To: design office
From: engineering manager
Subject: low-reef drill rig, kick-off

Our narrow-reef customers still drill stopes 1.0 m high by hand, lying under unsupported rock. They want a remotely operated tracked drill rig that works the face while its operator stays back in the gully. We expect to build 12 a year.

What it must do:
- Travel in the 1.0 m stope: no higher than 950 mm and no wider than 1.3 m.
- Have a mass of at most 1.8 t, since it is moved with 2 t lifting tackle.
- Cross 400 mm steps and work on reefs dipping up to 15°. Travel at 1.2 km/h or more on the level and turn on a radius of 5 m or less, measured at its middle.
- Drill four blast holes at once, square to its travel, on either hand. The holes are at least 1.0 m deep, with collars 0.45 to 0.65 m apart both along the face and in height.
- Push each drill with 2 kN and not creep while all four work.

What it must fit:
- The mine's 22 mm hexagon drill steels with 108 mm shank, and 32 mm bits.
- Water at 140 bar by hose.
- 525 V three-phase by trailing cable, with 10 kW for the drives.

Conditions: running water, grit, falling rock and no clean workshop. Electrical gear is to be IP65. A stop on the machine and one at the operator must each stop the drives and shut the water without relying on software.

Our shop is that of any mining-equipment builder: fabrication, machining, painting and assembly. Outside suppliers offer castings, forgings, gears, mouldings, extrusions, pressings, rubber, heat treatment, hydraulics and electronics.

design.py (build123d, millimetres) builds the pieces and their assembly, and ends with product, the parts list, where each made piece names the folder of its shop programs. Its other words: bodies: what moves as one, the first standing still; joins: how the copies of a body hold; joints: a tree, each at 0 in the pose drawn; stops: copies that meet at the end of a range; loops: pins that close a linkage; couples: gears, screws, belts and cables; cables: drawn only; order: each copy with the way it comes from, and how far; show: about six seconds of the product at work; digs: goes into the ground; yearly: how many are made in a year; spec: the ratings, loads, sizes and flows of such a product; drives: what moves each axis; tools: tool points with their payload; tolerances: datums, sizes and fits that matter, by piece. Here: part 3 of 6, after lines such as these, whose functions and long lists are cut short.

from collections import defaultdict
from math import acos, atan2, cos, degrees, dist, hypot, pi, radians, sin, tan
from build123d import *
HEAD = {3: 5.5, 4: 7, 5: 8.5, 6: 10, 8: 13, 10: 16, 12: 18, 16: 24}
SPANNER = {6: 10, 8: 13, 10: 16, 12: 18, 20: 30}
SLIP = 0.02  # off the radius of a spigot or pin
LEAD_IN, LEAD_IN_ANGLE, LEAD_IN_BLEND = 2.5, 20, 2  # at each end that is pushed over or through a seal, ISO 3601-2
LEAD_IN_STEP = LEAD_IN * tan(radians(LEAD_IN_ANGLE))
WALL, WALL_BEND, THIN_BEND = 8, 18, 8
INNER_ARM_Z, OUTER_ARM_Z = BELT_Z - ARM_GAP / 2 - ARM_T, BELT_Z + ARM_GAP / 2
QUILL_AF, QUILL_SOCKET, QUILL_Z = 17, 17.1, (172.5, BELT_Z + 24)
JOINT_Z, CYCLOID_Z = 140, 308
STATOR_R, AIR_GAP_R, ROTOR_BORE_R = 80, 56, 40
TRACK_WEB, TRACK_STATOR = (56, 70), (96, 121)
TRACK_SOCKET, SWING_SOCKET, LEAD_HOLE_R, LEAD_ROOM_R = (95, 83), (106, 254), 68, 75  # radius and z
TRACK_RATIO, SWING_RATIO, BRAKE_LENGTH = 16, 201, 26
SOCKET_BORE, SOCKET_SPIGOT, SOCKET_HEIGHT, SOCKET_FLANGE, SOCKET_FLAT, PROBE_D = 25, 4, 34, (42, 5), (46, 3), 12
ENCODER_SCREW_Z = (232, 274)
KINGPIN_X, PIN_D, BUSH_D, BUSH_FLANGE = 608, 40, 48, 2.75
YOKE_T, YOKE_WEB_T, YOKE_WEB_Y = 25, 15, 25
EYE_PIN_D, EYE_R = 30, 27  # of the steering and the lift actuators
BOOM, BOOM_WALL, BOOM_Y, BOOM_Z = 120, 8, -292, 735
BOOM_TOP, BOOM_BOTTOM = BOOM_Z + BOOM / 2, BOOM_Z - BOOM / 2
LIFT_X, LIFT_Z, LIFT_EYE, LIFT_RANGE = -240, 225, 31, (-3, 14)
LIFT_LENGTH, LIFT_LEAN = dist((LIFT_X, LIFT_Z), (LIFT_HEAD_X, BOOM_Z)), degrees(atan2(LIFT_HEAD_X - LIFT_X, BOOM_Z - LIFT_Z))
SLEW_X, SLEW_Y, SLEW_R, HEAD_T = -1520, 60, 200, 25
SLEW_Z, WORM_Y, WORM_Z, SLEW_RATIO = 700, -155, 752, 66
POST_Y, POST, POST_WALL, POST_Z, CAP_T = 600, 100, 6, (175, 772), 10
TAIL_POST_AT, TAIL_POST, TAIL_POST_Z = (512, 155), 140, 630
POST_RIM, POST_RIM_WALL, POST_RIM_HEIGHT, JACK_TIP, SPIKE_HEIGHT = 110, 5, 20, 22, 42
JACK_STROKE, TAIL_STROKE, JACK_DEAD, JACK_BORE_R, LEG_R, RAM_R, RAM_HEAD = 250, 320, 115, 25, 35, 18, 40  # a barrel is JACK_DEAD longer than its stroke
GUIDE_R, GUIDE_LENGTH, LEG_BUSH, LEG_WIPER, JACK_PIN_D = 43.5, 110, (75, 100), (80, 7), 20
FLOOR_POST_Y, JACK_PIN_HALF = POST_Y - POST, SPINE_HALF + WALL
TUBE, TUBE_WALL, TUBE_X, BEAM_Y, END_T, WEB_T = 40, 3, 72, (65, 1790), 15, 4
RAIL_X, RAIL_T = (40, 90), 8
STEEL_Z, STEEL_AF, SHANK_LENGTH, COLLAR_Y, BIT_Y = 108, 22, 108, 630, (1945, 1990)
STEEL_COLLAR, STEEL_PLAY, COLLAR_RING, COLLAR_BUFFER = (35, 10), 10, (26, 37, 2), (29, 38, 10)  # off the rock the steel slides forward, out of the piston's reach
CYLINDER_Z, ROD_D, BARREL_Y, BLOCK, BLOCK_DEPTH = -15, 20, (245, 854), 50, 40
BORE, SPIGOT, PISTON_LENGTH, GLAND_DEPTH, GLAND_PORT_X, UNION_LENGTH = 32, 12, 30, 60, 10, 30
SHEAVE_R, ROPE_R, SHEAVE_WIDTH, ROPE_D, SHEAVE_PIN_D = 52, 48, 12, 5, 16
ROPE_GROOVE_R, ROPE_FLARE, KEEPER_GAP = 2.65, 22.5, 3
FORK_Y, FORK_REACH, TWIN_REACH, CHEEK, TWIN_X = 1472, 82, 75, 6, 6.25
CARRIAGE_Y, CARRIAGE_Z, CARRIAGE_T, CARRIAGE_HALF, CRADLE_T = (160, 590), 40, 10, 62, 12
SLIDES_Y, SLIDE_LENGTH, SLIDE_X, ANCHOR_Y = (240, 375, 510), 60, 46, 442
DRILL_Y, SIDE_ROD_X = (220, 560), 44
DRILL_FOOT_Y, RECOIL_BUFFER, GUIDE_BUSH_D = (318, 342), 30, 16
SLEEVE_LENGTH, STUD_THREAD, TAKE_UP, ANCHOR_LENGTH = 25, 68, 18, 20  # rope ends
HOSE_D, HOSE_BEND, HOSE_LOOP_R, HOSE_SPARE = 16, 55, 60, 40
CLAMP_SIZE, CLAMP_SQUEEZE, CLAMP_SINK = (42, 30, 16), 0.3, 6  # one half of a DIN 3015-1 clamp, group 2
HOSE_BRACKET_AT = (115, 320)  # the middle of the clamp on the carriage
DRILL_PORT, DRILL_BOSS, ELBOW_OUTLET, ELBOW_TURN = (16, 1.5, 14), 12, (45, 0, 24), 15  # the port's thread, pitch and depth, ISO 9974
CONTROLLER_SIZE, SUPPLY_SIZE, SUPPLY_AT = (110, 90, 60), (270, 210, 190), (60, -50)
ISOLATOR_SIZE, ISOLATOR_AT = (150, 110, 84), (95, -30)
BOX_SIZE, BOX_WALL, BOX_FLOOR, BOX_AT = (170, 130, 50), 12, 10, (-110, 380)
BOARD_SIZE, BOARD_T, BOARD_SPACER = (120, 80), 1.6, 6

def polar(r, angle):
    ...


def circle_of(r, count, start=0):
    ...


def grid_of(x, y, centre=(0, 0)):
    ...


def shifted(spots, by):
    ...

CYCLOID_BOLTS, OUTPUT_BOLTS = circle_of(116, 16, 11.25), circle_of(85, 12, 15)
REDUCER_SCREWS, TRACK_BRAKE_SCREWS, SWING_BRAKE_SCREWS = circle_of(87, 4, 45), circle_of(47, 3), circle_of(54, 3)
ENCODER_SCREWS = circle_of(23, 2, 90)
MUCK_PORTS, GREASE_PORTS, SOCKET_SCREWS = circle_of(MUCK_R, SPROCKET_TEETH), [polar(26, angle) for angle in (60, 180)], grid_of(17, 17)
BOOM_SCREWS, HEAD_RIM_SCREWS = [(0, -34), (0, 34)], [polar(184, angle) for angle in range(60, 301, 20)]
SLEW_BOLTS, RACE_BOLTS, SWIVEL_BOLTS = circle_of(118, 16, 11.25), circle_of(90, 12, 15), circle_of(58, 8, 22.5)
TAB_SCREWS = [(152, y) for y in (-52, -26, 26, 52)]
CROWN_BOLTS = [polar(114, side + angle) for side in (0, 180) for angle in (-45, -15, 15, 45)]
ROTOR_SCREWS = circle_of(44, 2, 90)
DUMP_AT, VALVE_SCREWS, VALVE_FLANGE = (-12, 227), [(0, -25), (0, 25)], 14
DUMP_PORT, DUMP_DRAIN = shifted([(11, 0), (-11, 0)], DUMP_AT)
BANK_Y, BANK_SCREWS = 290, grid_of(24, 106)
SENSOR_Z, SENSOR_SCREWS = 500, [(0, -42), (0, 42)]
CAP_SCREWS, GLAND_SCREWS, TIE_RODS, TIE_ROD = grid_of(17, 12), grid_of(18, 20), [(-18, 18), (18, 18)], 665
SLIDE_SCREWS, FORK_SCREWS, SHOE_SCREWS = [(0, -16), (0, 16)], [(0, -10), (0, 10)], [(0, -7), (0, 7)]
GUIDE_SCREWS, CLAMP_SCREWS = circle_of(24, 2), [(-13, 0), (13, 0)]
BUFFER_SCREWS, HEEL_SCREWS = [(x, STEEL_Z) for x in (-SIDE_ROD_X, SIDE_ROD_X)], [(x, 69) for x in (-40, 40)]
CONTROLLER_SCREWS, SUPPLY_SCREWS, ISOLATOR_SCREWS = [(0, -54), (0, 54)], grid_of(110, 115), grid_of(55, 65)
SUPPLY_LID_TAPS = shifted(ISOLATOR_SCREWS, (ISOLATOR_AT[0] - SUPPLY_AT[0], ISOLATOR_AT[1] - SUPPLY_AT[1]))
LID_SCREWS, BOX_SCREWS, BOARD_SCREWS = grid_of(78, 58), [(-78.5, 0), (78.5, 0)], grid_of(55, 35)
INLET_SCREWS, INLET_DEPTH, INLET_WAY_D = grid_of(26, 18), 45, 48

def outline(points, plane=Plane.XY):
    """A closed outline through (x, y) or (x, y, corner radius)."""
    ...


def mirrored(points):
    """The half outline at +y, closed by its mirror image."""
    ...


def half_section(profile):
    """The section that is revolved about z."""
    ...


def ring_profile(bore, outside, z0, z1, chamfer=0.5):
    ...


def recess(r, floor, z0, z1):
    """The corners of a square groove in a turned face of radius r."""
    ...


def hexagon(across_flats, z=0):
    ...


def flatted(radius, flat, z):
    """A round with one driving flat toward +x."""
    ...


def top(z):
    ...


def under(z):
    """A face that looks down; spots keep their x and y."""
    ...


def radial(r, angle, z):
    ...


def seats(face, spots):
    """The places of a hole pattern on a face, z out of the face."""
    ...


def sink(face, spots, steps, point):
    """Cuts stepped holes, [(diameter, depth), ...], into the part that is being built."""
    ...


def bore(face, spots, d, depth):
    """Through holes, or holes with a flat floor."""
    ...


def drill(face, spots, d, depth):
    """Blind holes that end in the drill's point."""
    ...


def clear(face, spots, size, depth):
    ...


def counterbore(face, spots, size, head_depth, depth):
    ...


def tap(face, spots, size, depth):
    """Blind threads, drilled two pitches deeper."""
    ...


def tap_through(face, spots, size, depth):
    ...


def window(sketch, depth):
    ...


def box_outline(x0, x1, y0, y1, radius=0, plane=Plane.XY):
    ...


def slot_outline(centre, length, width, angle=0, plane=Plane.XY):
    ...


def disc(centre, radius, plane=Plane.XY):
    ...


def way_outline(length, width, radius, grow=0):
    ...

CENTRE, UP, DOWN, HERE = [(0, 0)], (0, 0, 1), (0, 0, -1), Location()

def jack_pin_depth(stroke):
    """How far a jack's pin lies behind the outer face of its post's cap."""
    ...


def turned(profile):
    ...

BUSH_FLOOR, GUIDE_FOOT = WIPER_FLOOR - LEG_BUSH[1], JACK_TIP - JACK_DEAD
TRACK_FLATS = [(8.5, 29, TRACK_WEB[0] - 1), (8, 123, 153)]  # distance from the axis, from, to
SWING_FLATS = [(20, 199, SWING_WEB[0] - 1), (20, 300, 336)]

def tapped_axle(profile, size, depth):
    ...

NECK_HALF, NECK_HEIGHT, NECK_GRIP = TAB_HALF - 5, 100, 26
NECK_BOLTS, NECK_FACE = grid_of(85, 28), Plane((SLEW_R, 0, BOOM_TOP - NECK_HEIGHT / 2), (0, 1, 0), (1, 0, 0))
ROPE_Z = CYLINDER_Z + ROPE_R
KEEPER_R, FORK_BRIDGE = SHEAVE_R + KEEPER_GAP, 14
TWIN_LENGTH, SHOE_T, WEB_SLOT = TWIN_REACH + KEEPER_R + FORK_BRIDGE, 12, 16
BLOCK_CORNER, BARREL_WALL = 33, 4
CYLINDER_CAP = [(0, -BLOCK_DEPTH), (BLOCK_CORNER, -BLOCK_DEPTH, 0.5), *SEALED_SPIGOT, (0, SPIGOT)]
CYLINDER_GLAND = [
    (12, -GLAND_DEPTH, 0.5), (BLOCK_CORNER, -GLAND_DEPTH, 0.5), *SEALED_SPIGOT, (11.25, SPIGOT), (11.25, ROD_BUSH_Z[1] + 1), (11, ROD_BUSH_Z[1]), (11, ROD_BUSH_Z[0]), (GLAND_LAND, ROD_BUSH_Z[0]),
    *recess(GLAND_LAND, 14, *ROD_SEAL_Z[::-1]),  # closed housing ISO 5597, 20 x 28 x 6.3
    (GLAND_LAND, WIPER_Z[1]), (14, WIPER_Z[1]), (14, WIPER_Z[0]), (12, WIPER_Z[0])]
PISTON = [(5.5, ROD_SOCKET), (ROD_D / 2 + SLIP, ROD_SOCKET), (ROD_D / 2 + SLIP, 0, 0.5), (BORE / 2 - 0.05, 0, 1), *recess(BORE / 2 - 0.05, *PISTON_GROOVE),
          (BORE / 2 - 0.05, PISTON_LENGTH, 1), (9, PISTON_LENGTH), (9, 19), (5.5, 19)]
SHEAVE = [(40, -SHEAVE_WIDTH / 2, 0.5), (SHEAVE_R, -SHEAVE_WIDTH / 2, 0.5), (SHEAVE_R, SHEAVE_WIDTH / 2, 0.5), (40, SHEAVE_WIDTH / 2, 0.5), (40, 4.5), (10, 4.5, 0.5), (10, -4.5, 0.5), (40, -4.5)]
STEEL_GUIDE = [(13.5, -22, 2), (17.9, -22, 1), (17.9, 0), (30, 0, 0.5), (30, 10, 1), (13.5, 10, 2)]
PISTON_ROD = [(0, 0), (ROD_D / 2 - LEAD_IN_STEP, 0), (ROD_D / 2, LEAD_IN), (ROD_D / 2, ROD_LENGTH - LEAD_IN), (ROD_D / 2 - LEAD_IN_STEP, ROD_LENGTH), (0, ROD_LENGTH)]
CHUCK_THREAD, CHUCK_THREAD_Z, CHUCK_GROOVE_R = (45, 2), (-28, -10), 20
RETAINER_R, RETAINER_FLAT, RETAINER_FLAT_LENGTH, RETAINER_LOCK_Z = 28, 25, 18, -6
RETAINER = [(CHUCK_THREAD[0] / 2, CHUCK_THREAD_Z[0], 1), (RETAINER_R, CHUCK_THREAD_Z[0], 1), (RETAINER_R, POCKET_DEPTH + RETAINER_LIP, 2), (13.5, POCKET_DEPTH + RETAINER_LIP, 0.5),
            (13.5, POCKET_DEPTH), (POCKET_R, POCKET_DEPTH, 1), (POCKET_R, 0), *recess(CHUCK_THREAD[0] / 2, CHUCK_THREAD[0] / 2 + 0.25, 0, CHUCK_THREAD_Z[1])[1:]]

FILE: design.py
def cylinder_block(profile, screws, port_x, passage):
    """The beam's web ties the cylinder's two ends below, two rods above; the port lies between the screws."""
    with BuildPart() as part:
        revolve(half_section(profile), Axis.Z)
        extrude(box_outline(-BLOCK / 2, BLOCK / 2, -BLOCK / 2, BLOCK / 2), 2 * BLOCK, both=True, mode=Mode.INTERSECT)
        foot = Plane((0, -BLOCK / 2, profile[0][1] / 2), (1, 0, 0), (0, -1, 0))
        tap(foot, screws, 8, 14)
        sink(foot, [(port_x, 0)], [(10, 10), (9, passage)], True)  # ISO 9974 port M10 x 1
        if profile[0][0] == 0:
            drill(top(SPIGOT), CENTRE, 12, 38)
            clear(top(0), TIE_RODS, 6, BLOCK_DEPTH)
        else:
            tap(top(0), TIE_RODS, 6, 12)
    return part.part


def make_cylinder_cap():
    return cylinder_block(CYLINDER_CAP, CAP_SCREWS, 0, 24)


def make_cylinder_gland():
    """Its port stands aside from the return rope."""
    return cylinder_block(CYLINDER_GLAND, GLAND_SCREWS, GLAND_PORT_X, 29)


def make_piston():
    return turned(PISTON)


def make_piston_rod():
    return tapped_axle(PISTON_ROD, 10, 20)


END_FORK_HALF, TWIN_FORK_HALF, FORK_ROOT_R = 18, 15, 4.5
END_SLOT, TWIN_SLOT = SHEAVE_WIDTH + 1, 2 * SHEAVE_WIDTH + 1.5


def fork_blank(slot, reach, length, half):
    """x along the beam from its base, the pin along z. The slot ends so near the rims that a slack rope stays in its groove."""
    with BuildPart() as part:
        extrude(box_outline(0, length, -half, half), slot / 2 + CHEEK, both=True)
        window(box_outline(reach - KEEPER_R, reach + KEEPER_R, -slot / 2, slot / 2, FORK_ROOT_R, Plane.XZ), half)
        bore(top(slot / 2 + CHEEK), [(reach, 0)], SHEAVE_PIN_D, slot + 2 * CHEEK)
    return part.part


def make_end_fork():
    with BuildPart() as part:
        add(fork_blank(END_SLOT, FORK_REACH, FORK_REACH + 16, END_FORK_HALF))
        tap_through(Plane.ZY, FORK_SCREWS, 8, FORK_REACH - SHEAVE_R)
    return part.part


def make_twin_fork():
    with BuildPart() as part:
        add(fork_blank(TWIN_SLOT, TWIN_REACH, TWIN_LENGTH, TWIN_FORK_HALF))
        tap_through(Plane.ZY, CENTRE, 10, TWIN_REACH - KEEPER_R)
        tap_through(Plane.ZY.offset(FORK_BRIDGE - TWIN_LENGTH), SHOE_SCREWS, 6, FORK_BRIDGE)
    return part.part


def make_fork_shoe():
    # Guides the rod's end: its wings slide between the beam's tubes, its keel in the web's slot
    with BuildPart() as part:
        wing, keel = TUBE_X - TUBE / 2 - 0.5, WEB_SLOT - 0.4
        side = [(keel, -48, 3), (keel, -32, 2), (wing, -32, 2), (wing, -13, 2), (18, -13, 2), (18, 0, 3)]
        extrude(outline([*side, *[(-x, z, r) for x, z, r in side[::-1]]]), SHOE_T)
        clear(top(SHOE_T), shifted(SHOE_SCREWS, (0, CYLINDER_Z)), 6, SHOE_T)
    return part.part


def make_sheave():
    with BuildPart() as part:
        revolve(half_section(SHEAVE), Axis.Z)
        apex = ROPE_R - ROPE_D / 2 + ROPE_GROOVE_R * (1 - 1 / sin(radians(ROPE_FLARE)))
        revolve(outline(mirrored([(apex, 0, ROPE_GROOVE_R), (apex + 12, 12 * tan(radians(ROPE_FLARE)))]), Plane.XZ), Axis.Z, mode=Mode.SUBTRACT)
    return part.part


CLIP_GROOVE, CLIP_T, PIN_TIP = 12, 1.3, 2.5  # DIN 6799


def sheave_pin(slot):
    """From under its head; an E-clip keeps it in the fork."""
    r, neck, groove = SHEAVE_PIN_D / 2 - SLIP, CLIP_GROOVE / 2 - SLIP, -slot - 2 * CHEEK - 0.3
    tip = groove - CLIP_T - 0.05
    return [(0, tip - PIN_TIP), (r, tip - PIN_TIP, 0.5), (r, tip), (neck, tip), (neck, groove), (r, groove), (r, 0), (10, 0), (10, 2, 0.5), (0, 2)]


SHEAVE_PIN, TWIN_SHEAVE_PIN = sheave_pin(END_SLOT), sheave_pin(TWIN_SLOT)


def make_sheave_pin():
    return turned(SHEAVE_PIN)


def make_twin_sheave_pin():
    return turned(TWIN_SHEAVE_PIN)


SLIDE_PLAY, SLIDE_LIFT, SLIDE_BACK, SLIDE_FOOT = 0.3, 0.8, 28, -9
ROPE_RELIEF, INSERT_LENGTH = (33, 22), 15
SLIDE_STEPS = [(TUBE_X - TUBE / 2 - 1, SLIDE_FOOT - 1, RAIL_T), (RAIL_X[0] - SLIDE_PLAY, -SLIDE_LIFT, RAIL_T + 0.05)]  # x of the floor, from z, to z


def make_slide_block():
    """Hooks round the rail's inner edge; its screws clamp steel inserts to the carriage, and not the plastic."""
    with BuildPart() as part:
        extrude(box_outline(SLIDE_BACK, CARRIAGE_HALF, SLIDE_FOOT, CARRIAGE_Z, 0, Plane.XZ), SLIDE_LENGTH / 2, both=True)
        for x, z0, z1 in SLIDE_STEPS:
            window(box_outline(x, CARRIAGE_HALF, z0, z1, 0, Plane.XZ), SLIDE_LENGTH)
        window(box_outline(SLIDE_BACK, ROPE_RELIEF[0], ROPE_RELIEF[1], CARRIAGE_Z, 0, Plane.XZ), SLIDE_LENGTH)
        tap(top(CARRIAGE_Z), shifted(SLIDE_SCREWS, (SLIDE_X, 0)), 12, INSERT_LENGTH + 4)
    return part.part


def make_carriage_plate():
    with BuildPart() as part:
        extrude(box_outline(-CARRIAGE_HALF, CARRIAGE_HALF, *CARRIAGE_Y), CARRIAGE_T)
        window(box_outline(-32, 32, 0, DRILL_Y[0] + 10, 8), CARRIAGE_T)
        clear(top(CARRIAGE_T), [spot for y in SLIDES_Y for s in (-1, 1) for spot in shifted(SLIDE_SCREWS, (s * SLIDE_X, y))], 8, CARRIAGE_T)
    return part.part


def make_rope_anchor():
    # Takes a rope's terminal under the carriage
    with BuildPart() as part:
        low = ROPE_Z - 8
        extrude(box_outline(-7, 7, low, CARRIAGE_Z), ANCHOR_LENGTH)
        tap_through(top(ANCHOR_LENGTH), [(0, ROPE_Z)], 8, ANCHOR_LENGTH)
    return part.part


def make_hose_bracket():
    # Stands out from the carriage's edge and carries the travelling clamp of the drill's hose
    with BuildPart() as part:
        length, width, _ = CLAMP_SIZE
        extrude(box_outline(CARRIAGE_HALF - HOSE_BRACKET_AT[0], length / 2, -width / 2, width / 2), CARRIAGE_T)
        tap_through(top(CARRIAGE_T), CLAMP_SCREWS, 6, CARRIAGE_T)
    return part.part


CARRIAGE_TOP = CARRIAGE_Z + CARRIAGE_T


def make_front_cradle():
    with BuildPart() as part:
        extrude(outline([(-CARRIAGE_HALF, CARRIAGE_TOP), (CARRIAGE_HALF, CARRIAGE_TOP), (CARRIAGE_HALF, STEEL_Z + 20, 17), (-CARRIAGE_HALF, STEEL_Z + 20, 17)]), CRADLE_T)
        window(slot_outline((0, STEEL_Z + 25), 96, 46, 90), CRADLE_T)
        bore(top(CRADLE_T), BUFFER_SCREWS, GUIDE_BUSH_D, CRADLE_T)
    return part.part


def make_rear_cradle():
    """A low saddle under the drill; the feed pushes the drill's foot from it, through the recoil buffers."""
    with BuildPart() as part:
        extrude(outline([(-CARRIAGE_HALF, CARRIAGE_TOP), (CARRIAGE_HALF, CARRIAGE_TOP), (54, 86, 10), (-54, 86, 10)]), CRADLE_T)
        window(disc((0, STEEL_Z), 38), CRADLE_T)
        bore(top(CRADLE_T), HEEL_SCREWS, GUIDE_BUSH_D, CRADLE_T)
    return part.part


def make_steel_guide():
    with BuildPart() as part:
        revolve(half_section(STEEL_GUIDE), Axis.Z)
        clear(top(10), GUIDE_SCREWS, 5, 10)
    return part.part


def make_steel_retainer():
    """Hardened; it screws onto the chuck over the steel's collar, and catches it on a buffer. Two flats take the spanner; a set screw in the chuck's groove locks it."""
    with BuildPart() as part:
        revolve(half_section(RETAINER), Axis.Z)
        for s in (-1, 1):
            window(box_outline(s * RETAINER_FLAT, s * 30, -20, 20, 0, top(RETAINER[2][1])), RETAINER_FLAT_LENGTH)
        tap_through(radial(RETAINER_R, -90, RETAINER_LOCK_Z), CENTRE, 6, 8)
    return part.part


# ---------------------------------------------------------------- control box

BOX_GLANDS_X, BOX_GLAND_Z = (-42, -14, 14, 42), 31
GASKET_T, GASKET_WIDTH, REBATE_DEPTH = 2, 4, 1.6  # the lid squeezes it by a fifth, then seats on the rim
LID_T, BOX_R, BOX_ROOM_R = 8, 8, 10  # the lid is stiff enough to keep the gasket squeezed between its corner screws
BOARD_TOP, PLUG_ROW = BOX_FLOOR + BOARD_SPACER + BOARD_T, 27


def make_control_box():
    with BuildPart() as part:
        length, width, height = BOX_SIZE
        extrude(box_outline(-length / 2, length / 2, -width / 2, width / 2, BOX_R), height)
        extrude(box_room(top(BOX_FLOOR)), height, mode=Mode.SUBTRACT)
        window(box_room(top(height), GASKET_WIDTH), REBATE_DEPTH)
        tap(top(height), LID_SCREWS, 4, 10)
        tap(top(BOX_FLOOR), BOARD_SCREWS, 3, 6)
        tap(under(0), BOX_SCREWS, 6, 14)
        tap_through(Plane.XZ.offset(width / 2), [(x, BOX_GLAND_Z) for x in BOX_GLANDS_X], 16, BOX_WALL - 3)
    return part.part


def box_room(plane, grow=0):
    x, y = BOX_SIZE[0] / 2 - BOX_WALL + grow, BOX_SIZE[1] / 2 - BOX_WALL + 3 + grow
    return box_outline(-x, x, -y, y, BOX_ROOM_R + grow, plane)


def make_box_lid():
    with BuildPart() as part:
        extrude(box_outline(-BOX_SIZE[0] / 2, BOX_SIZE[0] / 2, -BOX_SIZE[1] / 2, BOX_SIZE[1] / 2, BOX_R), LID_T)
        clear(top(LID_T), LID_SCREWS, 4, LID_T)
    return part.part


def make_box_gasket():
    with BuildPart() as part:
        extrude(box_room(Plane.XY, GASKET_WIDTH - 0.2), GASKET_T)
        window(box_room(Plane.XY), GASKET_T)
    return part.part


def make_control_board():
    with BuildPart() as part:
        extrude(box_outline(-BOARD_SIZE[0] / 2, BOARD_SIZE[0] / 2, -BOARD_SIZE[1] / 2, BOARD_SIZE[1] / 2), BOARD_T)
        bore(top(BOARD_T), BOARD_SCREWS, 3.2, BOARD_T)
    return part.part


# ---------------------------------------------------------------- bought parts

def shank(d, length):
    return [(0, -length), (d / 2, -length, min(0.6, d / 8)), (d / 2, 0)]


def make_cap_screw(d, length):
    with BuildPart() as part:
        revolve(half_section([*shank(d, length), (HEAD[d] / 2, 0), (HEAD[d] / 2, d, d / 10), (0, d)]), Axis.Z)
        extrude(hexagon(round(0.8 * d), d), -0.55 * d, mode=Mode.SUBTRACT)
    return part.part


def make_button_screw(d, length):
    with BuildPart() as part:
        r, height = {4: 3.8, 6: 5.25, 8: 7, 12: 10.5}[d], 0.55 * d
        revolve(half_section([*shank(d, length), (r, 0), (r, 0.15 * height), (0.8 * r, 0.62 * height), (0.42 * r, height), (0, height)]), Axis.Z)
        extrude(hexagon(round(0.6 * d), height), -0.6 * height, mode=Mode.SUBTRACT)
    return part.part


def make_countersunk_screw(d, length):
    with BuildPart() as part:
        revolve(half_section([*shank(d, length)[:2], (d / 2, -0.62 * d), (1.12 * d, 0), (0, 0)]), Axis.Z)
        extrude(hexagon(round(0.6 * d)), -0.44 * d, mode=Mode.SUBTRACT)
    return part.part


HEX_HEAD = {8: 5.3, 10: 6.4, 12: 7.5, 20: 12.5}
WASHER = {6: (6.4, 12, 1.6), 12: (13, 24, 2.5), 20: (21, 37, 3)}
NUT_HEIGHT = {6: 5.2, 8: 6.8, 10: 8.4, 12: 10.8, 20: 18}


def make_hex_bolt(d, length):
    with BuildPart() as part:
        revolve(half_section([*shank(d, length), (0, 0)]), Axis.Z)
        extrude(hexagon(SPANNER[d]), HEX_HEAD[d])
    return part.part


def make_nut(d):
    with BuildPart() as part:
        extrude(hexagon(SPANNER[d]), NUT_HEIGHT[d])
        bore(top(NUT_HEIGHT[d]), CENTRE, d, NUT_HEIGHT[d])
    return part.part


def make_ring(bore_d, outside_d, height, z=0):
    """Washers, bushes, seals, bearing rings and spacers."""
    return turned([(bore_d / 2, z), (outside_d / 2, z), (outside_d / 2, z + height), (bore_d / 2, z + height)])


def make_dowel(d, length):
    return turned([(0, 0), (d / 2, 0, 0.8), (d / 2, length, 0.8), (0, length)])


def make_e_clip():
    with BuildPart() as part:
        extrude(disc((0, 0), 11.5), CLIP_T)
        bore(top(CLIP_T), CENTRE, CLIP_GROOVE, CLIP_T)
        window(box_outline(0, 12, -5.1, 5.1), CLIP_T)
    return part.part


def race_d(bore_d, outside_d):
    return round(bore_d + 0.32 * (outside_d - bore_d), 1)


def make_inner_ring(bore_d, outside_d, width):
    return make_ring(bore_d, race_d(bore_d, outside_d), width)


def make_outer_ring(bore_d, outside_d, width):
    """With its balls and seals."""
    inside, rim = race_d(bore_d, outside_d) / 2 + 0.05, outside_d / 2 - 0.16 * (outside_d - bore_d)
    return turned([(inside, 0.3), (rim, 0.3), (rim, 0), (outside_d / 2, 0), (outside_d / 2, width), (rim, width), (rim, width - 0.3), (inside, width - 0.3)])


def make_flanged_bush():
    return turned([(PIN_D / 2 + 0.02, 0), (BUSH_D / 2 + 0.02, 0, 0.5), (BUSH_D / 2 + 0.02, YOKE_T - 1), (30, YOKE_T - 1), (30, YOKE_T - 1 + BUSH_FLANGE), (PIN_D / 2 + 0.02, YOKE_T - 1 + BUSH_FLANGE, 0.5)])


def make_o_ring(bore_d, cord):
    with BuildPart() as part:
        Torus((bore_d + cord) / 2, cord / 2)
    return part.part


def make_shoulder_screw(d, length, thread, thread_length):
    with BuildPart() as part:
        crown = length + 0.7 * d
        revolve(half_section([*shank(thread, thread_length), (d / 2 - SLIP, 0), (d / 2 - SLIP, length), (0.75 * d, length), (0.75 * d, crown, 1), (0, crown)]), Axis.Z)
        extrude(hexagon(d / 2, crown), -0.4 * d, mode=Mode.SUBTRACT)
    return part.part


def make_threaded_rod(d, length):
    return turned([(0, -length), (d / 2, -length, 0.5), (d / 2, 0, 0.5), (0, 0)])


def make_set_screw(d, length):
    with BuildPart() as part:
        revolve(half_section([*shank(d, length), (0, 0)]), Axis.Z)
        extrude(hexagon(d / 2), -0.4 * d, mode=Mode.SUBTRACT)
    return part.part


def make_port_union():
    # Stud union, with the swivel nut and ferrule of its hose
    with BuildPart() as part:
        revolve(half_section([*shank(10, 8), (6, 0), (6, UNION_LENGTH, 1), (0, UNION_LENGTH)]), Axis.Z)
        for z in (0, 11):
            extrude(hexagon(14, z), 8)
        bore(top(UNION_LENGTH), CENTRE, 5, UNION_LENGTH + 8)
    return part.part


def make_barrel():
    r, length = BORE / 2, BARREL_Y[1] - BARREL_Y[0]
    return turned([(r + LEAD_IN_STEP, 0), (r + BARREL_WALL, 0), (r + BARREL_WALL, length), (r + LEAD_IN_STEP, length), (r, length - LEAD_IN), (r, LEAD_IN)])


def make_barrel_band():
    with BuildPart() as part:
        r = BORE / 2 + BARREL_WALL
        extrude(disc((0, 0), r + 1.5), 6, both=True)
        extrude(box_outline(-8, 8, r - 2, r + 7, 2), 6, both=True)
        window(disc((0, 0), r), 6)
    return part.part


def make_gland():
    with BuildPart() as part:
        revolve(half_section([(0, -8), (8, -8), (8, 7), (10.6, 7), (10.6, 25, 3), (0, 25)]), Axis.Z)
        extrude(hexagon(19), 3.5)
        bore(top(25), CENTRE, 10.5, 33)
    return part.part


def make_motor_socket():
    """The keyed socket with its plug and coupling nut. The leads are crimped to it outside the housing; then its flange is screwed down on its seal, without a turn."""
    side, thickness = SOCKET_FLANGE
    with BuildPart() as part:
        revolve(half_section([*shank(SOCKET_BORE - 0.2, SOCKET_SPIGOT), (14, 0), (14, 10), (18, 10, 1), (18, 24, 1), (13, 24), (13, SOCKET_HEIGHT, 2), (0, SOCKET_HEIGHT)]), Axis.Z)
        extrude(way_outline(side, side, 4), thickness)
        clear(top(thickness), SOCKET_SCREWS, 4, thickness)
    return part.part


def make_lip_seal():
    """The turning case of a cassette seal, with its oil lip and three dirt lips."""
    return turned([(74, 0), (80, 0, 0.5), (80, 14.5), (68.05, 14.5), (68.05, 3), (74, 3)])


def make_seal_sleeve():
    """The cassette's own hardened track, rubber-lined to grip the carrier; its flange closes the labyrinth."""
    return turned([(65, 1), (73, 1), (73, 2.5), (68, 2.5), (68, 15), (79, 15), (79, 16), (65, 16, 0.5)])


def make_grease_fitting(head):
    with BuildPart() as part:
        revolve(half_section([*shank(8, 5.5), (4, 3), *head]), Axis.Z)
        extrude(hexagon(9), 3)
    return part.part


NIPPLE_HEAD, RELIEF_HEAD = [(2.3, 3), (2.3, 5.5), (3.25, 7), (2, 10), (0, 10)], [(3.5, 3), (3.5, 7, 1), (0, 7)]


def make_stator(z0, z1):
    """Laminations between the two winding heads."""
    return turned([(AIR_GAP_R + 2, z0), (STATOR_R - SLIP, z0), (STATOR_R - SLIP, z1 - 3), (STATOR_R - 6, z1 - 3), (STATOR_R - 6, z1, 1), (AIR_GAP_R + 2, z1, 1), (AIR_GAP_R + 2, z1 - 3), (AIR_GAP_R + 0.5, z1 - 3), (AIR_GAP_R + 0.5, z0 + 3), (AIR_GAP_R + 2, z0 + 3)])


def make_rotor(z0, z1):
    return make_ring(2 * ROTOR_BORE_R, 2 * AIR_GAP_R, z1 - z0 - 6, z0 + 3)


def make_brake(radius, hub, face, screws):
    """Magnet body, springs and pressure plates round the friction disc."""
    with BuildPart() as part:
        back = face - BRAKE_LENGTH
        revolve(half_section([(hub + 0.5, back), (radius, back, 1), (radius, face), (hub + 0.5, face), (hub + 0.5, face - 3), (radius - 15, face - 3), (radius - 15, face - 9), (hub + 0.5, face - 9)]), Axis.Z)
        clear(top(face), screws, 6, BRAKE_LENGTH)
        if screws is TRACK_BRAKE_SCREWS:
            bore(under(back), ENCODER_SCREWS, 3, 8)
    return part.part


def make_brake_disc(radius, hub, face, shaft, flat):
    with BuildPart() as part:
        revolve(half_section([(0, face - 22), (hub, face - 22), (hub, face - 8.8), (radius - 16, face - 8.8), (radius - 16, face - 3.2), (hub, face - 3.2), (hub, face - 1), (0, face - 1)]), Axis.Z)
        window(flatted(shaft, flat, face), BRAKE_LENGTH)
    return part.part


ENCODER_FACE = TRACK_WEB[0] - BRAKE_LENGTH


def make_track_encoder():
    with BuildPart() as part:
        revolve(half_section([(0, 8), (18, 8, 1), (18, ENCODER_FACE - 4), (28, ENCODER_FACE - 4), (28, ENCODER_FACE), (12.5, ENCODER_FACE), (12.5, 12), (0, 12)]), Axis.Z)
        clear(top(ENCODER_FACE), ENCODER_SCREWS, 3, 4)
    return part.part


PROBE_RING_R = 98


def make_swing_encoder():
    """A sealed block on the housing; its probe reads the ring on the swing rotor."""
    with BuildPart() as part:
        extrude(box_outline(85, 160, -58, 58, 8, top(ENCODER_SCREW_Z[0] - 12)), ENCODER_SCREW_Z[1] - ENCODER_SCREW_Z[0] + 24)
        window(disc((0, 0), 106), CYCLOID_Z)
        probe = PROBE_D / 2 - 0.05
        add(radial(0, 0, SWING_SOCKET[1]).location * turned([(0, 51), (probe, 51, 1), *recess(probe, probe - 1.1, PROBE_RING_R - 1.1, PROBE_RING_R + 1.1), (probe, 111), (0, 111)]))
        extrude(Plane.XZ * Pos(125, SWING_SOCKET[1]) * hexagon(22), 66, both=True)  # blanking plugs
        for z in ENCODER_SCREW_Z:
            counterbore(radial(160, 0, z), CENTRE, 6, 34, 56)
    return part.part


REDUCER_Z = (124, 196)


def groove(r, z0, z1):
    """The track of a reducer's input bearing."""
    return [(r, z1 + 0.05), (r + 4, z1 + 0.05), (r + 4, z0 - 0.05), (r, z0 - 0.05)]


def make_reducer_case():
    with BuildPart() as part:
        revolve(half_section([(30.2, REDUCER_Z[0]), (60, REDUCER_Z[0], 1), (60, JOINT_Z - 7), (STATOR_R - SLIP, JOINT_Z - 7, 0.5), (STATOR_R - SLIP, JOINT_Z), (94 - SLIP, JOINT_Z), (94 - SLIP, JOINT_Z + 10, 1), (60, JOINT_Z + 10), (60, REDUCER_Z[1] - 4, 2),
                              (30.2, REDUCER_Z[1] - 4), *groove(30.2, JOINT_Z - 5, JOINT_Z + 5)]), Axis.Z)
        clear(top(JOINT_Z + 10), REDUCER_SCREWS, 6, 10)
    return part.part


def make_reducer_input():
    with BuildPart() as part:
        extrude(disc((0, 0), 30, top(REDUCER_Z[0])), 36.9)
        extrude(disc((0, 0), 34, top(JOINT_Z - 5)), 10)
        window(flatted(9.5, TRACK_FLATS[1][0], REDUCER_Z[0]), 30)
    return part.part


def make_reducer_output():
    with BuildPart() as part:
        extrude(disc((0, 0), 30, top(REDUCER_Z[1])), -35)
        extrude(hexagon(QUILL_SOCKET, QUILL_Z[0] - 0.5), 30, mode=Mode.SUBTRACT)
    return part.part


CYCLOID_END, CYCLOID_SEAT = 378, 332


def make_cycloid_case():
    with BuildPart() as part:
        revolve(half_section([(40.2, CYCLOID_Z - 8), (98 - SLIP, CYCLOID_Z - 8, 1), (98 - SLIP, CYCLOID_Z), (125, CYCLOID_Z, 1), (125, CYCLOID_SEAT, 1), (108, CYCLOID_SEAT), (108, CYCLOID_SEAT + 14), (124, CYCLOID_SEAT + 14, 1),
                              *recess(124, 121, CYCLOID_END - 18, CYCLOID_END - 14), (124, CYCLOID_END, 2), (102.2, CYCLOID_END), (102.2, CYCLOID_SEAT - 2), (40.2, CYCLOID_SEAT - 2), *groove(40.2, CYCLOID_Z + 4, CYCLOID_Z + 14)]), Axis.Z)
        sink(top(CYCLOID_END), CYCLOID_BOLTS, [(14, CYCLOID_END - CYCLOID_SEAT), (9, CYCLOID_END - CYCLOID_Z)], False)
    return part.part


def make_cycloid_input():
    with BuildPart() as part:
        extrude(disc((0, 0), 40, top(CYCLOID_Z - 7)), 58)
        extrude(disc((0, 0), 44, top(CYCLOID_Z + 4)), 10)
        window(flatted(22.5, SWING_FLATS[1][0], CYCLOID_Z), 60)
    return part.part


def make_cycloid_output():
    with BuildPart() as part:
        revolve(half_section([(40.2, CYCLOID_SEAT - 1), (102, CYCLOID_SEAT - 1), (102, INNER_ARM_Z, 1), (50, INNER_ARM_Z, 0.5), (50, INNER_ARM_Z - 8), (40.2, INNER_ARM_Z - 8)]), Axis.Z)
        bore(top(INNER_ARM_Z), OUTPUT_BOLTS, 12, 22)
    return part.part


GEAR_ROOM = 100  # from an actuator's fixed eye to its nut when closed: the gears and the thrust bearing


def make_actuator_case(closed, shank_length, radius, rod, eye, motor_angle):
    """Eye at the origin with its pin along y; the motor lies beside the screw."""
    mouth, tube = closed - shank_length - 5, rod + 11
    with BuildPart() as part:
        extrude(disc((0, 0), EYE_R, Plane.XZ), eye / 2, both=True)
        extrude(box_outline(-EYE_R, EYE_R, -eye / 2, eye / 2), 36)
        revolve(half_section([(0, 36), (radius, 36, 2), (radius, GEAR_ROOM, 2), (tube, GEAR_ROOM), (tube, mouth, 3), (rod + 0.1, mouth), (rod + 0.1, GEAR_ROOM - 2), (0, GEAR_ROOM - 2)]), Axis.Z)
        extrude(slot_outline(polar(radius - 1, motor_angle), 4 * radius - 6, 2 * radius - 4, motor_angle, top(38)), 16)
        extrude(disc(polar(2 * radius - 2, motor_angle), radius - 4, top(54)), 160)
        window(disc((0, 0), EYE_PIN_D / 2 + 0.02, Plane.XZ), eye)
    return part.part


def make_actuator_rod(closed, shank_length, length, rod, eye):
    """`length`: from eye to eye as it stands."""
    with BuildPart() as part:
        extrude(disc((0, 0), rod, top(length - shank_length)), GEAR_ROOM + shank_length - closed)
        extrude(box_outline(-19, 19, -eye / 2, eye / 2, 0, top(length)), -shank_length)
        extrude(disc((0, length), EYE_R, Plane.XZ), eye / 2, both=True)
        window(disc((0, length), EYE_PIN_D / 2 + 0.02, Plane.XZ), eye)
    return part.part


def make_buffer(d, height, seat):
    """A rubber buffer with a steel sleeve for its screw."""
    with BuildPart() as part:
        revolve(half_section([(0, 0), (d / 2, 0), (d / 2, height, 3), (0, height)]), Axis.Z)
        counterbore(top(height), CENTRE, 8, height - seat, height)
    return part.part


def make_drill_buffer(gap):
    """A hollow spring on a guide screw, a little longer than its gap."""
    return turned(ring_profile(6.25, 13, -0.3, gap + 0.3, 1.5))


WORM_AXIS = Plane((0, WORM_Y, WORM_Z), (0, 1, 0), (1, 0, 0))
WORM_R, WORM_ENDS = 23, (-150, 158)
RING_R, RACE_R, SLEW_DECK = -WORM_Y - WORM_R - 0.5, 99, 770

def make_slew_housing():
    """Its top face and its side foot both take bolts."""
    with BuildPart() as part:
        extrude(NECK_FACE * way_outline(2 * NECK_HALF, NECK_HEIGHT, 0), -45)
        window(disc((0, 0), SLEW_R - 14), BOOM_TOP)
        revolve(half_section([(52, SLEW_Z + 16), (RACE_R - 0.2, SLEW_Z + 16), (RACE_R - 0.2, SLEW_DECK), (SLEW_R - 14, SLEW_DECK), (SLEW_R - 14, SLEW_Z + 12), (SLEW_R - 3, SLEW_Z + 12, 2), (SLEW_R - 3, BOOM_TOP), (70.5, BOOM_TOP), (70.5, BOOM_TOP - 12), (52, BOOM_TOP - 12)]), Axis.Z)
        extrude(disc((0, 0), 40, WORM_AXIS.offset(WORM_ENDS[0])), WORM_ENDS[1] - WORM_ENDS[0])
        extrude(box_outline(-38, 38, -40, 42, 10, WORM_AXIS.offset(WORM_ENDS[0] - 12)), 26)
        for spot in grid_of(27, 29, (0, 1)):  # the end cover's screws
            extrude(WORM_AXIS.offset(WORM_ENDS[0] - 17) * Pos(*spot) * hexagon(10), 5)
        extrude(box_outline(-48, 36, -40, 42, 30, WORM_AXIS.offset(WORM_ENDS[1])), -70)  # boss of the worm's thrust bearing
        extrude(Pos(WORM_ENDS[1] - 14, WORM_Y) * hexagon(14, WORM_Z + 40), 14)  # its grease plug
        extrude(disc((0, 0), WORM_R + 1, WORM_AXIS.offset(-75)), 150, mode=Mode.SUBTRACT)
        extrude(disc((0, 0), 15.1, WORM_AXIS.offset(WORM_ENDS[0] + 10)), 310, mode=Mode.SUBTRACT)
        revolve(half_section([(RACE_R, SLEW_Z), (RING_R + 1.5, SLEW_Z), (RING_R + 1.5, SLEW_DECK), (RACE_R, SLEW_DECK)]), Axis.Z, mode=Mode.SUBTRACT)
        extrude(box_outline(40, SLEW_R, -11.5, 11.5, 0, top(SLEW_DECK + 2)), 30, mode=Mode.SUBTRACT)
        bore(Plane(WORM_AXIS.offset(WORM_ENDS[0] - 12).origin, z_dir=(-1, 0, 0)), CENTRE, 38, 8)
        bore(top(BOOM_TOP), SLEW_BOLTS, 12, 20)
        bore(top(BOOM_TOP), RACE_BOLTS + TAB_SCREWS, 8, 18)
        bore(top(BOOM_TOP), HEAD_RIM_SCREWS, 6, 14)
        bore(NECK_FACE, NECK_BOLTS, 16, 28)
    return part.part


def make_slew_ring():
    """The toothed outer ring of the ball race, with the plate that closes the housing."""
    with BuildPart() as part:
        revolve(half_section([(RACE_R, SLEW_Z), (SLEW_R - 16, SLEW_Z, 2), (SLEW_R - 16, SLEW_Z + 10), (RING_R, SLEW_Z + 10), (RING_R, SLEW_DECK - 1), (RACE_R, SLEW_DECK - 1)]), Axis.Z)
        bore(under(SLEW_Z), CROWN_BOLTS, 12, 24)
    return part.part


def make_slew_worm():
    return turned([(0, -135), (15, -135), (15, -60), (WORM_R, -60, 3), (WORM_R, 60, 3), (15, 60), (15, 198), (0, 198)])


def make_slew_motor():
    """Planetary stage, motor, brake and encoder in a row, and the cable box on top."""
    with BuildPart() as part:
        start = WORM_ENDS[1]
        revolve(half_section([(15.1, start), (34, start), (34, start + 45), (42, start + 45, 2), (42, start + 58, 2), (37, start + 58), (37, start + 75), (42, start + 75, 2), (42, start + 200, 2), (39, start + 200), (39, start + 327, 8), (0, start + 327), (0, start + 42), (15.1, start + 42)]), Axis.Z)
        extrude(box_outline(-14, 14, 30, 54, 3, top(start + 205)), 40)
        extrude(box_outline(-39, 39, -39, 39, 8, top(start + 47)), 9)  # the motor's flange and its screws
        for spot in grid_of(31, 31):
            extrude(disc(spot, 5, top(start + 41)), 6)
    return part.part


SWIVEL_PORT_X = 229


def make_swivel_stator():
    """Its feed arm lies in the slew housing and ends in a port block at the boom's mouth."""
    with BuildPart() as part:
        revolve(half_section([(35.1, SLEW_Z + 14), (51.5, SLEW_Z + 14), (51.5, BOOM_TOP - 12), (70, BOOM_TOP - 12), (70, BOOM_TOP), (0, BOOM_TOP), (0, SLEW_DECK), (35.1, SLEW_DECK)]), Axis.Z)
        extrude(box_outline(45, SLEW_R + 2, -11, 11, 0, top(SLEW_DECK + 2.5)), 22)
        extrude(box_outline(SLEW_R + 1, SWIVEL_PORT_X, -36, 36, 3, top(BOOM_Z - 25)), 84)
        bore(top(BOOM_TOP), SWIVEL_BOLTS, 8, 11)
    return part.part


SWIVEL_OUTLET_Z = 640


def make_swivel_rotor():
    with BuildPart() as part:
        revolve(half_section([(0, SWIVEL_OUTLET_Z), (35, SWIVEL_OUTLET_Z, 2), (35, SLEW_Z), (51, SLEW_Z), (51, SLEW_Z + 13), (35, SLEW_Z + 13), (35, SLEW_DECK - 1), (0, SLEW_DECK - 1)]), Axis.Z)
        bore(under(SLEW_Z), ROTOR_SCREWS, 6, 12)
    return part.part


def make_jack_barrel(stroke):
    """Heavy-walled and hard-chromed outside: it is the leg that slides in the guide tube."""
    gland, crown = GUIDE_FOOT - stroke, JACK_TIP - 30
    with BuildPart() as part:
        revolve(half_section([(RAM_R + 0.05, gland), (LEG_R, gland, 2), (LEG_R, JACK_TIP, 2), (0, JACK_TIP), (0, crown), (JACK_BORE_R, crown), (JACK_BORE_R, gland + 45), (RAM_R + 0.05, gland + 45)]), Axis.Z)
        bore(top(JACK_TIP), CENTRE, 12, 24)
    return part.part


def make_jack_ram(stroke):
    """Piston, hollow rod and head. It hangs on the pin through its head, which has both ports and the encoder's plug toward +y."""
    eye, face, piston = -jack_pin_depth(stroke), JACK_TIP - 31, JACK_BORE_R - 0.05
    foot, neck = eye - RAM_HEAD / 2 + 1, eye + RAM_HEAD / 2 - 1
    with BuildPart() as part:
        revolve(half_section([(0, foot), (LEG_R - 1, foot, 2), (LEG_R - 1, neck, 1), (RAM_R, neck), (RAM_R, face - 38), (piston, face - 38), (piston, face), (0, face)]), Axis.Z)
        bore(radial(LEG_R, 0, eye), CENTRE, JACK_PIN_D + 0.04, 2 * LEG_R)
    return part.part


DRILL_THREADS = [(face, [(x, STEEL_Z - z) for x, z in spots]) for face, spots in ((top(DRILL_Y[1]), BUFFER_SCREWS), (under(DRILL_FOOT_Y[0]), HEEL_SCREWS))]
DRILL_INLET = under(DRILL_Y[0] - DRILL_BOSS)


def make_rock_drill():
    """Back head, cylinder and front head, drawn together by two side rods; z along the steel."""
    with BuildPart() as part:
        back, front = DRILL_Y
        revolve(half_section([(0, back), (42, back, 4), (42, back + 52, 3), (34, back + 52), (34, back + 150), (37, back + 156), (37, front - 70), (41, front - 62), (41, front, 3), (20.1, front), (20.1, front - 56), (16, front - 56), (16, back + 60), (0, back + 60)]), Axis.Z)
        for z0, z1 in ((back + 14, back + 44), (front - 42, front)):
            for s in (-1, 1):
                extrude(slot_outline((s * (SIDE_ROD_X - 3), 0), 32, 26, 0, top(z0)), z1 - z0)
        for s in (-1, 1):
            extrude(disc((s * SIDE_ROD_X, 0), 6, top(back + 44)), front - back - 86)
            extrude(Pos(s * SIDE_ROD_X, 0) * hexagon(16, back + 2), 12)
        extrude(box_outline(-54, 54, 25, STEEL_Z - CARRIAGE_TOP - 2, 4, top(DRILL_FOOT_Y[0])), DRILL_FOOT_Y[1] - DRILL_FOOT_Y[0])
        extrude(box_outline(-16, 16, -50, -25, 6, top(back + 10)), 120)
        extrude(box_outline(-5, 5, -72, -45, 3, top(back + 14)), 14)  # throttle lever
        extrude(hexagon(27, back), -DRILL_BOSS)  # water inlet
        bore(DRILL_INLET, CENTRE, DRILL_PORT[0], DRILL_PORT[2])
        for angle in (-130, -50):  # exhaust bosses
            extrude(disc((0, 0), 13, radial(25, angle, front - 84)), 22)
            extrude(radial(47, angle, front - 84) * hexagon(19), 8)
        for face, spots in DRILL_THREADS:
            bore(face, spots, 10, 20)
    return part.part


def make_drill_piston():
    back = DRILL_Y[0]
    return turned([(3, back + 150), (15.95, back + 150), (15.95, back + 220), (10, back + 226), (10, COLLAR_Y - SHANK_LENGTH), (3, COLLAR_Y - SHANK_LENGTH)])


def make_drill_chuck():
    lock, thread, root = COLLAR_Y + RETAINER_LOCK_Z, CHUCK_THREAD[0] / 2, COLLAR_Y + CHUCK_THREAD_Z[0] - 4
    nose = [(20, root), (thread, root), (thread, lock - 3.5, 1), (CHUCK_GROOVE_R, lock - 3.5), (CHUCK_GROOVE_R, lock + 3.5), (thread - 1.25, lock + 3.5), (thread - 1.25, COLLAR_Y, 0.3)]
    with BuildPart() as part:
        revolve(half_section([(10.2, DRILL_Y[1] - 55), (20, DRILL_Y[1] - 55), *nose, (10.2, COLLAR_Y)]), Axis.Z)
        extrude(hexagon(STEEL_AF + 0.3, COLLAR_Y), -SHANK_LENGTH, mode=Mode.SUBTRACT)
    return part.part


def make_drill_steel():
    """22 mm hexagon with the 108 mm shank and the 35 mm collar of ISO 723, and a flushing hole."""
    d, length = STEEL_COLLAR
    with BuildPart() as part:
        extrude(hexagon(STEEL_AF, COLLAR_Y - SHANK_LENGTH), BIT_Y[0] - COLLAR_Y + SHANK_LENGTH)
        revolve(half_section([(0, COLLAR_Y), (d / 2, COLLAR_Y, 1), (d / 2, COLLAR_Y + length, 1), (0, COLLAR_Y + length)]), Axis.Z)
        extrude(disc((0, 0), 10.02, top(BIT_Y[0])), 26)
        bore(top(BIT_Y[1]), CENTRE, 6, BIT_Y[1])
    return part.part


def make_drill_bit():
    with BuildPart() as part:
        revolve(half_section([(10, BIT_Y[0]), (13.5, BIT_Y[0]), (16, BIT_Y[1] - 8), (12, BIT_Y[1] - 3), (3, BIT_Y[1] - 3), (3, BIT_Y[0] + 27), (10, BIT_Y[0] + 27)]), Axis.Z)
        for spot in circle_of(8, 5):
            extrude(disc(spot, 3.2, top(BIT_Y[1] - 3)), 3, taper=25)
    return part.part


def make_rope_stud(thread):
    """Swaged on the rope: the short one is screwed into the carriage, the long one is tensioned between two nuts."""
    with BuildPart() as part:
        revolve(half_section([*shank(8, thread), (4.5, 0), (4.5, SLEEVE_LENGTH, 1), (0, SLEEVE_LENGTH)]), Axis.Z)
        extrude(hexagon(10), 6)
    return part.part


VALVE_OUTLET = (44, 0, 78)


def valve_flange(ports):
    """Two screws hold a valve on its O-rings, and set the way that it points."""
    extrude(slot_outline((0, 0), 2 * VALVE_SCREWS[1][1] + 15, 15, 90), VALVE_FLANGE)
    clear(top(VALVE_FLANGE), VALVE_SCREWS, 6, VALVE_FLANGE)
    bore(under(0), ports, 10, 30)


def make_drill_valve():
    with BuildPart() as part:
        revolve(half_section([(0, 0), (19, 0), (19, 58, 3), (14, 58), (14, 94, 5), (0, 94)]), Axis.Z)
        valve_flange(CENTRE)
        extrude(disc((0, VALVE_OUTLET[2]), 11, Plane.YZ), VALVE_OUTLET[0])
        extrude(Plane.YZ.offset(24) * Pos(0, VALVE_OUTLET[2]) * hexagon(25), 14)
    return part.part


def make_hand_valve():
    """Its lever makes a quarter turn away from the post; the side boss is a plugged gauge port."""
    lever = 142
    with BuildPart() as part:
        revolve(half_section([(0, 0), (18, 0), (18, 48, 4), (8, 48), (8, 70, 2), (0, 70)]), Axis.Z)
        extrude(slot_outline((0, 0), 48, 26), VALVE_FLANGE)
        valve_flange([(x - DUMP_AT[0], 0) for x, _ in (DUMP_PORT, DUMP_DRAIN)])
        extrude(radial(15, lever, 38) * hexagon(17), 24)
        extrude(slot_outline(polar(36, lever), 98, 22, lever, top(62)), 12)
    return part.part


UNION_STUD = 30


def make_hose_adaptor(stud, length):
    with BuildPart() as part:
        revolve(half_section([(0, -stud), (12, -stud, 1), (12, length, 1), (0, length)]), Axis.Z)
        extrude(hexagon(36), 14)
        bore(top(length), CENTRE, 18, length + stud)
    return part.part


def make_drill_elbow():
    # Set to its angle and locked by its nut; with the swivel nut and ferrule of its hose
    reach, _, height = ELBOW_OUTLET
    with BuildPart() as part:
        revolve(half_section([*shank(DRILL_PORT[0], DRILL_BOSS), (10.5, 0), (10.5, height + 12, 2), (0, height + 12)]), Axis.Z)
        extrude(hexagon(22), 8)
        extrude(disc((0, height), 9.5, Plane.YZ), reach)
        extrude(Plane.YZ.offset(14) * Pos(0, height) * hexagon(22), 14)
        bore(under(-DRILL_BOSS), CENTRE, 9, DRILL_BOSS + height + 6)
        bore(radial(reach, 0, height), CENTRE, 8, reach)
    return part.part


def make_hose_clamp():
    # One of two like halves; screwed shut, they squeeze the hose
    length, width, height = CLAMP_SIZE
    with BuildPart() as part:
        extrude(way_outline(length, width, 0), height)
        window(disc((0, -CLAMP_SQUEEZE), HOSE_D / 2, Plane.XZ), width)
        chamfer(part.edges().filter_by(GeomType.CIRCLE), 1.5)
        counterbore(top(height), CLAMP_SCREWS, 6, CLAMP_SINK, height)
    return part.part


def make_bulkhead_nut():
    with BuildPart() as part:
        extrude(hexagon(36), 10)
        bore(top(10), CENTRE, 24, 10)
    return part.part


def make_earth_lug():
    with BuildPart() as part:
        extrude(slot_outline((0, 8), 32, 16, 90), 2)
        bore(top(2), CENTRE, 8.4, 2)
    return part.part


def make_grommet(*way):
    # Lines a cable way in 8 mm plate
    with BuildPart() as part:
        extrude(way_outline(*way, 4), 2)
        extrude(way_outline(*way, -SLIP), -WALL)
        window(way_outline(*way, -3), WALL)
    return part.part


def make_round_grommet(d):
    return turned([(d / 2 - 4, -WALL), (d / 2 - SLIP, -WALL), (d / 2 - SLIP, 0), (d / 2 + 3, 0), (d / 2 + 3, 2), (d / 2 - 4, 2)])


BANK_SIZE, BANK_BASE = (70, 230, 80), 40


def make_valve_bank():
    # Hangs under the frame's spine, where a spanner reaches all its unions
    with BuildPart() as part:
        width, length, height = BANK_SIZE
        extrude(box_outline(-width / 2, width / 2, -length / 2, length / 2, 3), BANK_BASE)
        for k in range(6):
            extrude(box_outline(-width / 2 + 6, width / 2 - 6, 32 * k - 94, 32 * k - 66, 3, top(BANK_BASE)), height - BANK_BASE)
        clear(top(BANK_BASE), BANK_SCREWS, 8, BANK_BASE)
    return part.part


def make_sealed_case(size, screws, seat=4):
    """A cast case with fixing lugs."""
    with BuildPart() as part:
        length, width, height = size
        extrude(box_outline(-length / 2, length / 2, -width / 2, width / 2, 6), height)
        for x, y in screws:
            extrude(slot_outline((x, y - 8 * y / abs(y)), 34, 18, 90), seat)
        clear(top(seat), screws, 6, seat)
    return part.part


def make_power_supply():
    with BuildPart() as part:
        add(make_sealed_case(SUPPLY_SIZE, SUPPLY_SCREWS))
        bore(top(SUPPLY_SIZE[2]), SUPPLY_LID_TAPS, 6, 10)
    return part.part


def make_main_isolator():
    # Its face has the handle with an eye for a padlock, and the earth-leakage relay's test and reset buttons, between two guard ribs
    length, width, face = ISOLATOR_SIZE
    with BuildPart() as part:
        add(make_sealed_case(ISOLATOR_SIZE, ISOLATOR_SCREWS))
        for s in (-1, 1):
            extrude(slot_outline((s * (length / 2 - 6), 0), width - 12, 8, 90, top(face)), 26)
        extrude(disc((-22, 0), 32, top(face)), 6)
        extrude(slot_outline((-22, 0), 76, 14, 90, top(face + 6)), 18)
        bore(Plane.YZ.offset(-15), [(26, face + 15)], 9, 14)
        for y in (-22, 22):
            extrude(disc((40, y), 11, top(face)), 8)
    return part.part


def make_antenna():
    # On the back of the tail post, above the hull's rim and toward the operator
    with BuildPart() as part:
        add(make_sealed_case((66, 66, 6), SENSOR_SCREWS))
        revolve(outline([(0, 6), (32, 6), (28, 34, 14), (0, 34)], Plane.XZ), Axis.Z)
    return part.part


def make_sensor_head():
    # Looks at the face from the post
    with BuildPart() as part:
        add(make_sealed_case((70, 66, 45), SENSOR_SCREWS))
        bore(top(45), [(-18, 12), (18, 12), (0, -16)], 22, 3)
    return part.part


FILTER_SIZE, CONTACTOR_SIZE, CHOPPER_SIZE = (80, 180, 110), (160, 130, 90), (140, 90, 55)


def make_power_inlet():
    # On the rear axle mount
    with BuildPart() as part:
        extrude(box_outline(-33, 33, -27, 27, 4), 4)
        revolve(half_section([(0, -INLET_DEPTH), (21, -INLET_DEPTH), (21, 20), (17, 20), (17, -15), (0, -15)]), Axis.Z)
        clear(top(4), INLET_SCREWS, 5, 4)
    return part.part


def make_stop_button():
    # On the far side of the tail post
    with BuildPart() as part:
        add(make_sealed_case((60, 66, 40), SENSOR_SCREWS))
        revolve(half_section([(0, 40), (12, 40), (12, 52), (20, 52), (20, 62, 4), (0, 62)]), Axis.Z)
    return part.part


# ---------------------------------------------------------------- where each copy goes, in the order of assembly

PLACES, BODIES = defaultdict(list), defaultdict(list, hull=[])
JOINS, JOINTS, COUPLES, LOOPS, STOPS, DRIVES, CABLES, TOOLS = [], [], [], [], [], [], [], []
LOCKED, DRY = " with thread lock", ("Washer", "Earth screw", "Cap screw M3x12", "Cap screw M4x16")


def point(frame, at=(0, 0, 0)):
    return tuple(round(v, 4) for v in (frame * Pos(*at)).position)


def heading(frame, way=UP):
    return tuple(round(v, 6) for v in (frame * Pos(*way)).position - frame.position)


def at(origin, z_dir=UP, x_dir=None):
    return Plane(origin=origin, x_dir=x_dir, z_dir=z_dir).location


def lengthwise(y, x=0, z=0):
    """A plate that stands along x, from y toward -y."""
    return at((x, y, z), (0, -1, 0), (1, 0, 0))


def crosswise(x, y=0, z=0):
    """A plate that stands along y, from x toward +x."""
    return at((x, y, z), (1, 0, 0), (0, 1, 0))


def forward(y, x=0, z=0):
    """A piece whose own z points along +y."""
    return at((x, y, z), (0, 1, 0), (1, 0, 0))


def join(kind, piece, *others):
    JOINS.extend([piece, other, kind] for other in others)


class Bench:
    """A group that is built aside; places and ways are given in its own frame."""

    def __init__(self, name, body, frame=HERE):
        self.name, self.body, self.frame, self.steps = name, body, frame, []

    def copy(self, piece, place, body):
        PLACES[piece].append(self.frame * place)
        name = f"{piece}-{len(PLACES[piece])}"
        BODIES[body or self.body].append(name)
        return name

    def step(self, names, way, travel):
        if isinstance(way, list):
            self.steps.append({"put": names, "path": [heading(self.frame, move) for move in way]})
        else:
            self.steps.append({"put": names, "from": heading(self.frame, way), "travel": travel} if self.steps else {"put": names})

    def put(self, piece, place=HERE, way=None, travel=400, body=None):
        """One copy; it comes along its own z unless a way is given."""
        name = self.copy(piece, place, body)
        self.step([name], way or heading(place), travel)
        return name

    def weld(self, piece, place, way, *others, travel=400):
        name = self.put(piece, place, way, travel)
        join("weld", name, *others)
        return name

    def unit(self, parts, place=HERE, way=None, travel=400):
        """The parts of one bought unit, as (piece, body)."""
        names = [self.copy(piece, place, body) for piece, body in parts]
        self.step(names, way or heading(place), travel)
        return names

    def bearing(self, size, place, inner_body, outer_body, way=None):
        inner, outer = self.unit([(f"Bearing {size} inner ring", inner_body), (f"Bearing {size} outer ring", outer_body)], place, way)
        return inner, outer

    def screws(self, piece, face, spots=CENTRE, body=None, place=HERE, travel=None, way=None):
        places = [place * seat for seat in seats(face, spots)]
        names = [self.copy(piece + LOCKED * (not piece.startswith(DRY)), seat, body) for seat in places]
        self.step(names, way or heading(places[0]), travel or int(piece.split("x")[-1]) + 2)
        return names

    def take(self, group, way, travel=400):
        self.steps.append({"group": group.name, "steps": group.steps})
        self.step(["@" + group.name], way, travel)


def joint(name, kind, on, moves, frame, axis=UP, **words):
    JOINTS.append({"name": name, "type": kind, "on": on, "moves": moves, "at": point(frame), "axis": heading(frame, axis), **words})


def drive(name, by, rated, peak, speed, brake=True, **words):
    DRIVES.append({"joint": name, "by": by, "rated": rated, "peak": peak, "speed": speed, "brake": brake, **words})


def stations(legs, bend):
    """Legs are (body, frame, corner, ...); each corner is rounded."""
    corners = [(body, Vector(point(frame, corner))) for body, frame, *spots in legs for corner in spots]
    ways = [(b[1] - a[1]).normalized() for a, b in zip(corners, corners[1:])]
    found = [(*corners[0], ways[0])]
    for (body, corner), before, after in zip(corners[1:], ways, ways[1:]):
        reach = bend * tan(radians(before.get_angle(after)) / 2)
        found += [(body, corner - before * reach, before), (body, corner + after * reach, after)]
    found.append((*corners[-1], ways[-1]))
    kept = [b for a, b in zip([None, *found], found) if a is None or (b[1] - a[1]).length > 2]
    return [[body, [round(v, 2) for v in spot], [round(v, 4) for v in way]] for body, spot, way in kept]


def cable(d, finish, *legs, bend=None):
    CABLES.append({"d": d, "finish": finish, "through": stations(legs, bend or 4 * d)})


ENDS, RAISED_PODS = {"front": Rot(0, 0, 180), "rear": HERE}, ("front far", "rear near")
SHEATH, BRAID, ROPE = "black rubber", "stainless steel", "steel"
TAIL_JACK = at((*TAIL_POST_AT, TAIL_POST_Z + CAP_T), UP, (0, 1, 0))
ROOF_JACK, FLOOR_JACK = Pos(0, POST_Y, POST_Z[1] + CAP_T), at((0, FLOOR_POST_Y, POST_Z[0] - CAP_T), DOWN, (1, 0, 0))
LIFT = Pos(LIFT_X, BOOM_Y, LIFT_Z) * Rot(0, LIFT_LEAN, 0)


def weld_guide(bench, place, cap, drains):
    """`drains`: the turn of the rim, which sets where its holes point."""
    bench.weld("Guide tube", place * Pos(0, 0, GUIDE_FOOT), None, cap)
    bench.weld("Post rim", place * Rot(0, 0, drains), None, cap)
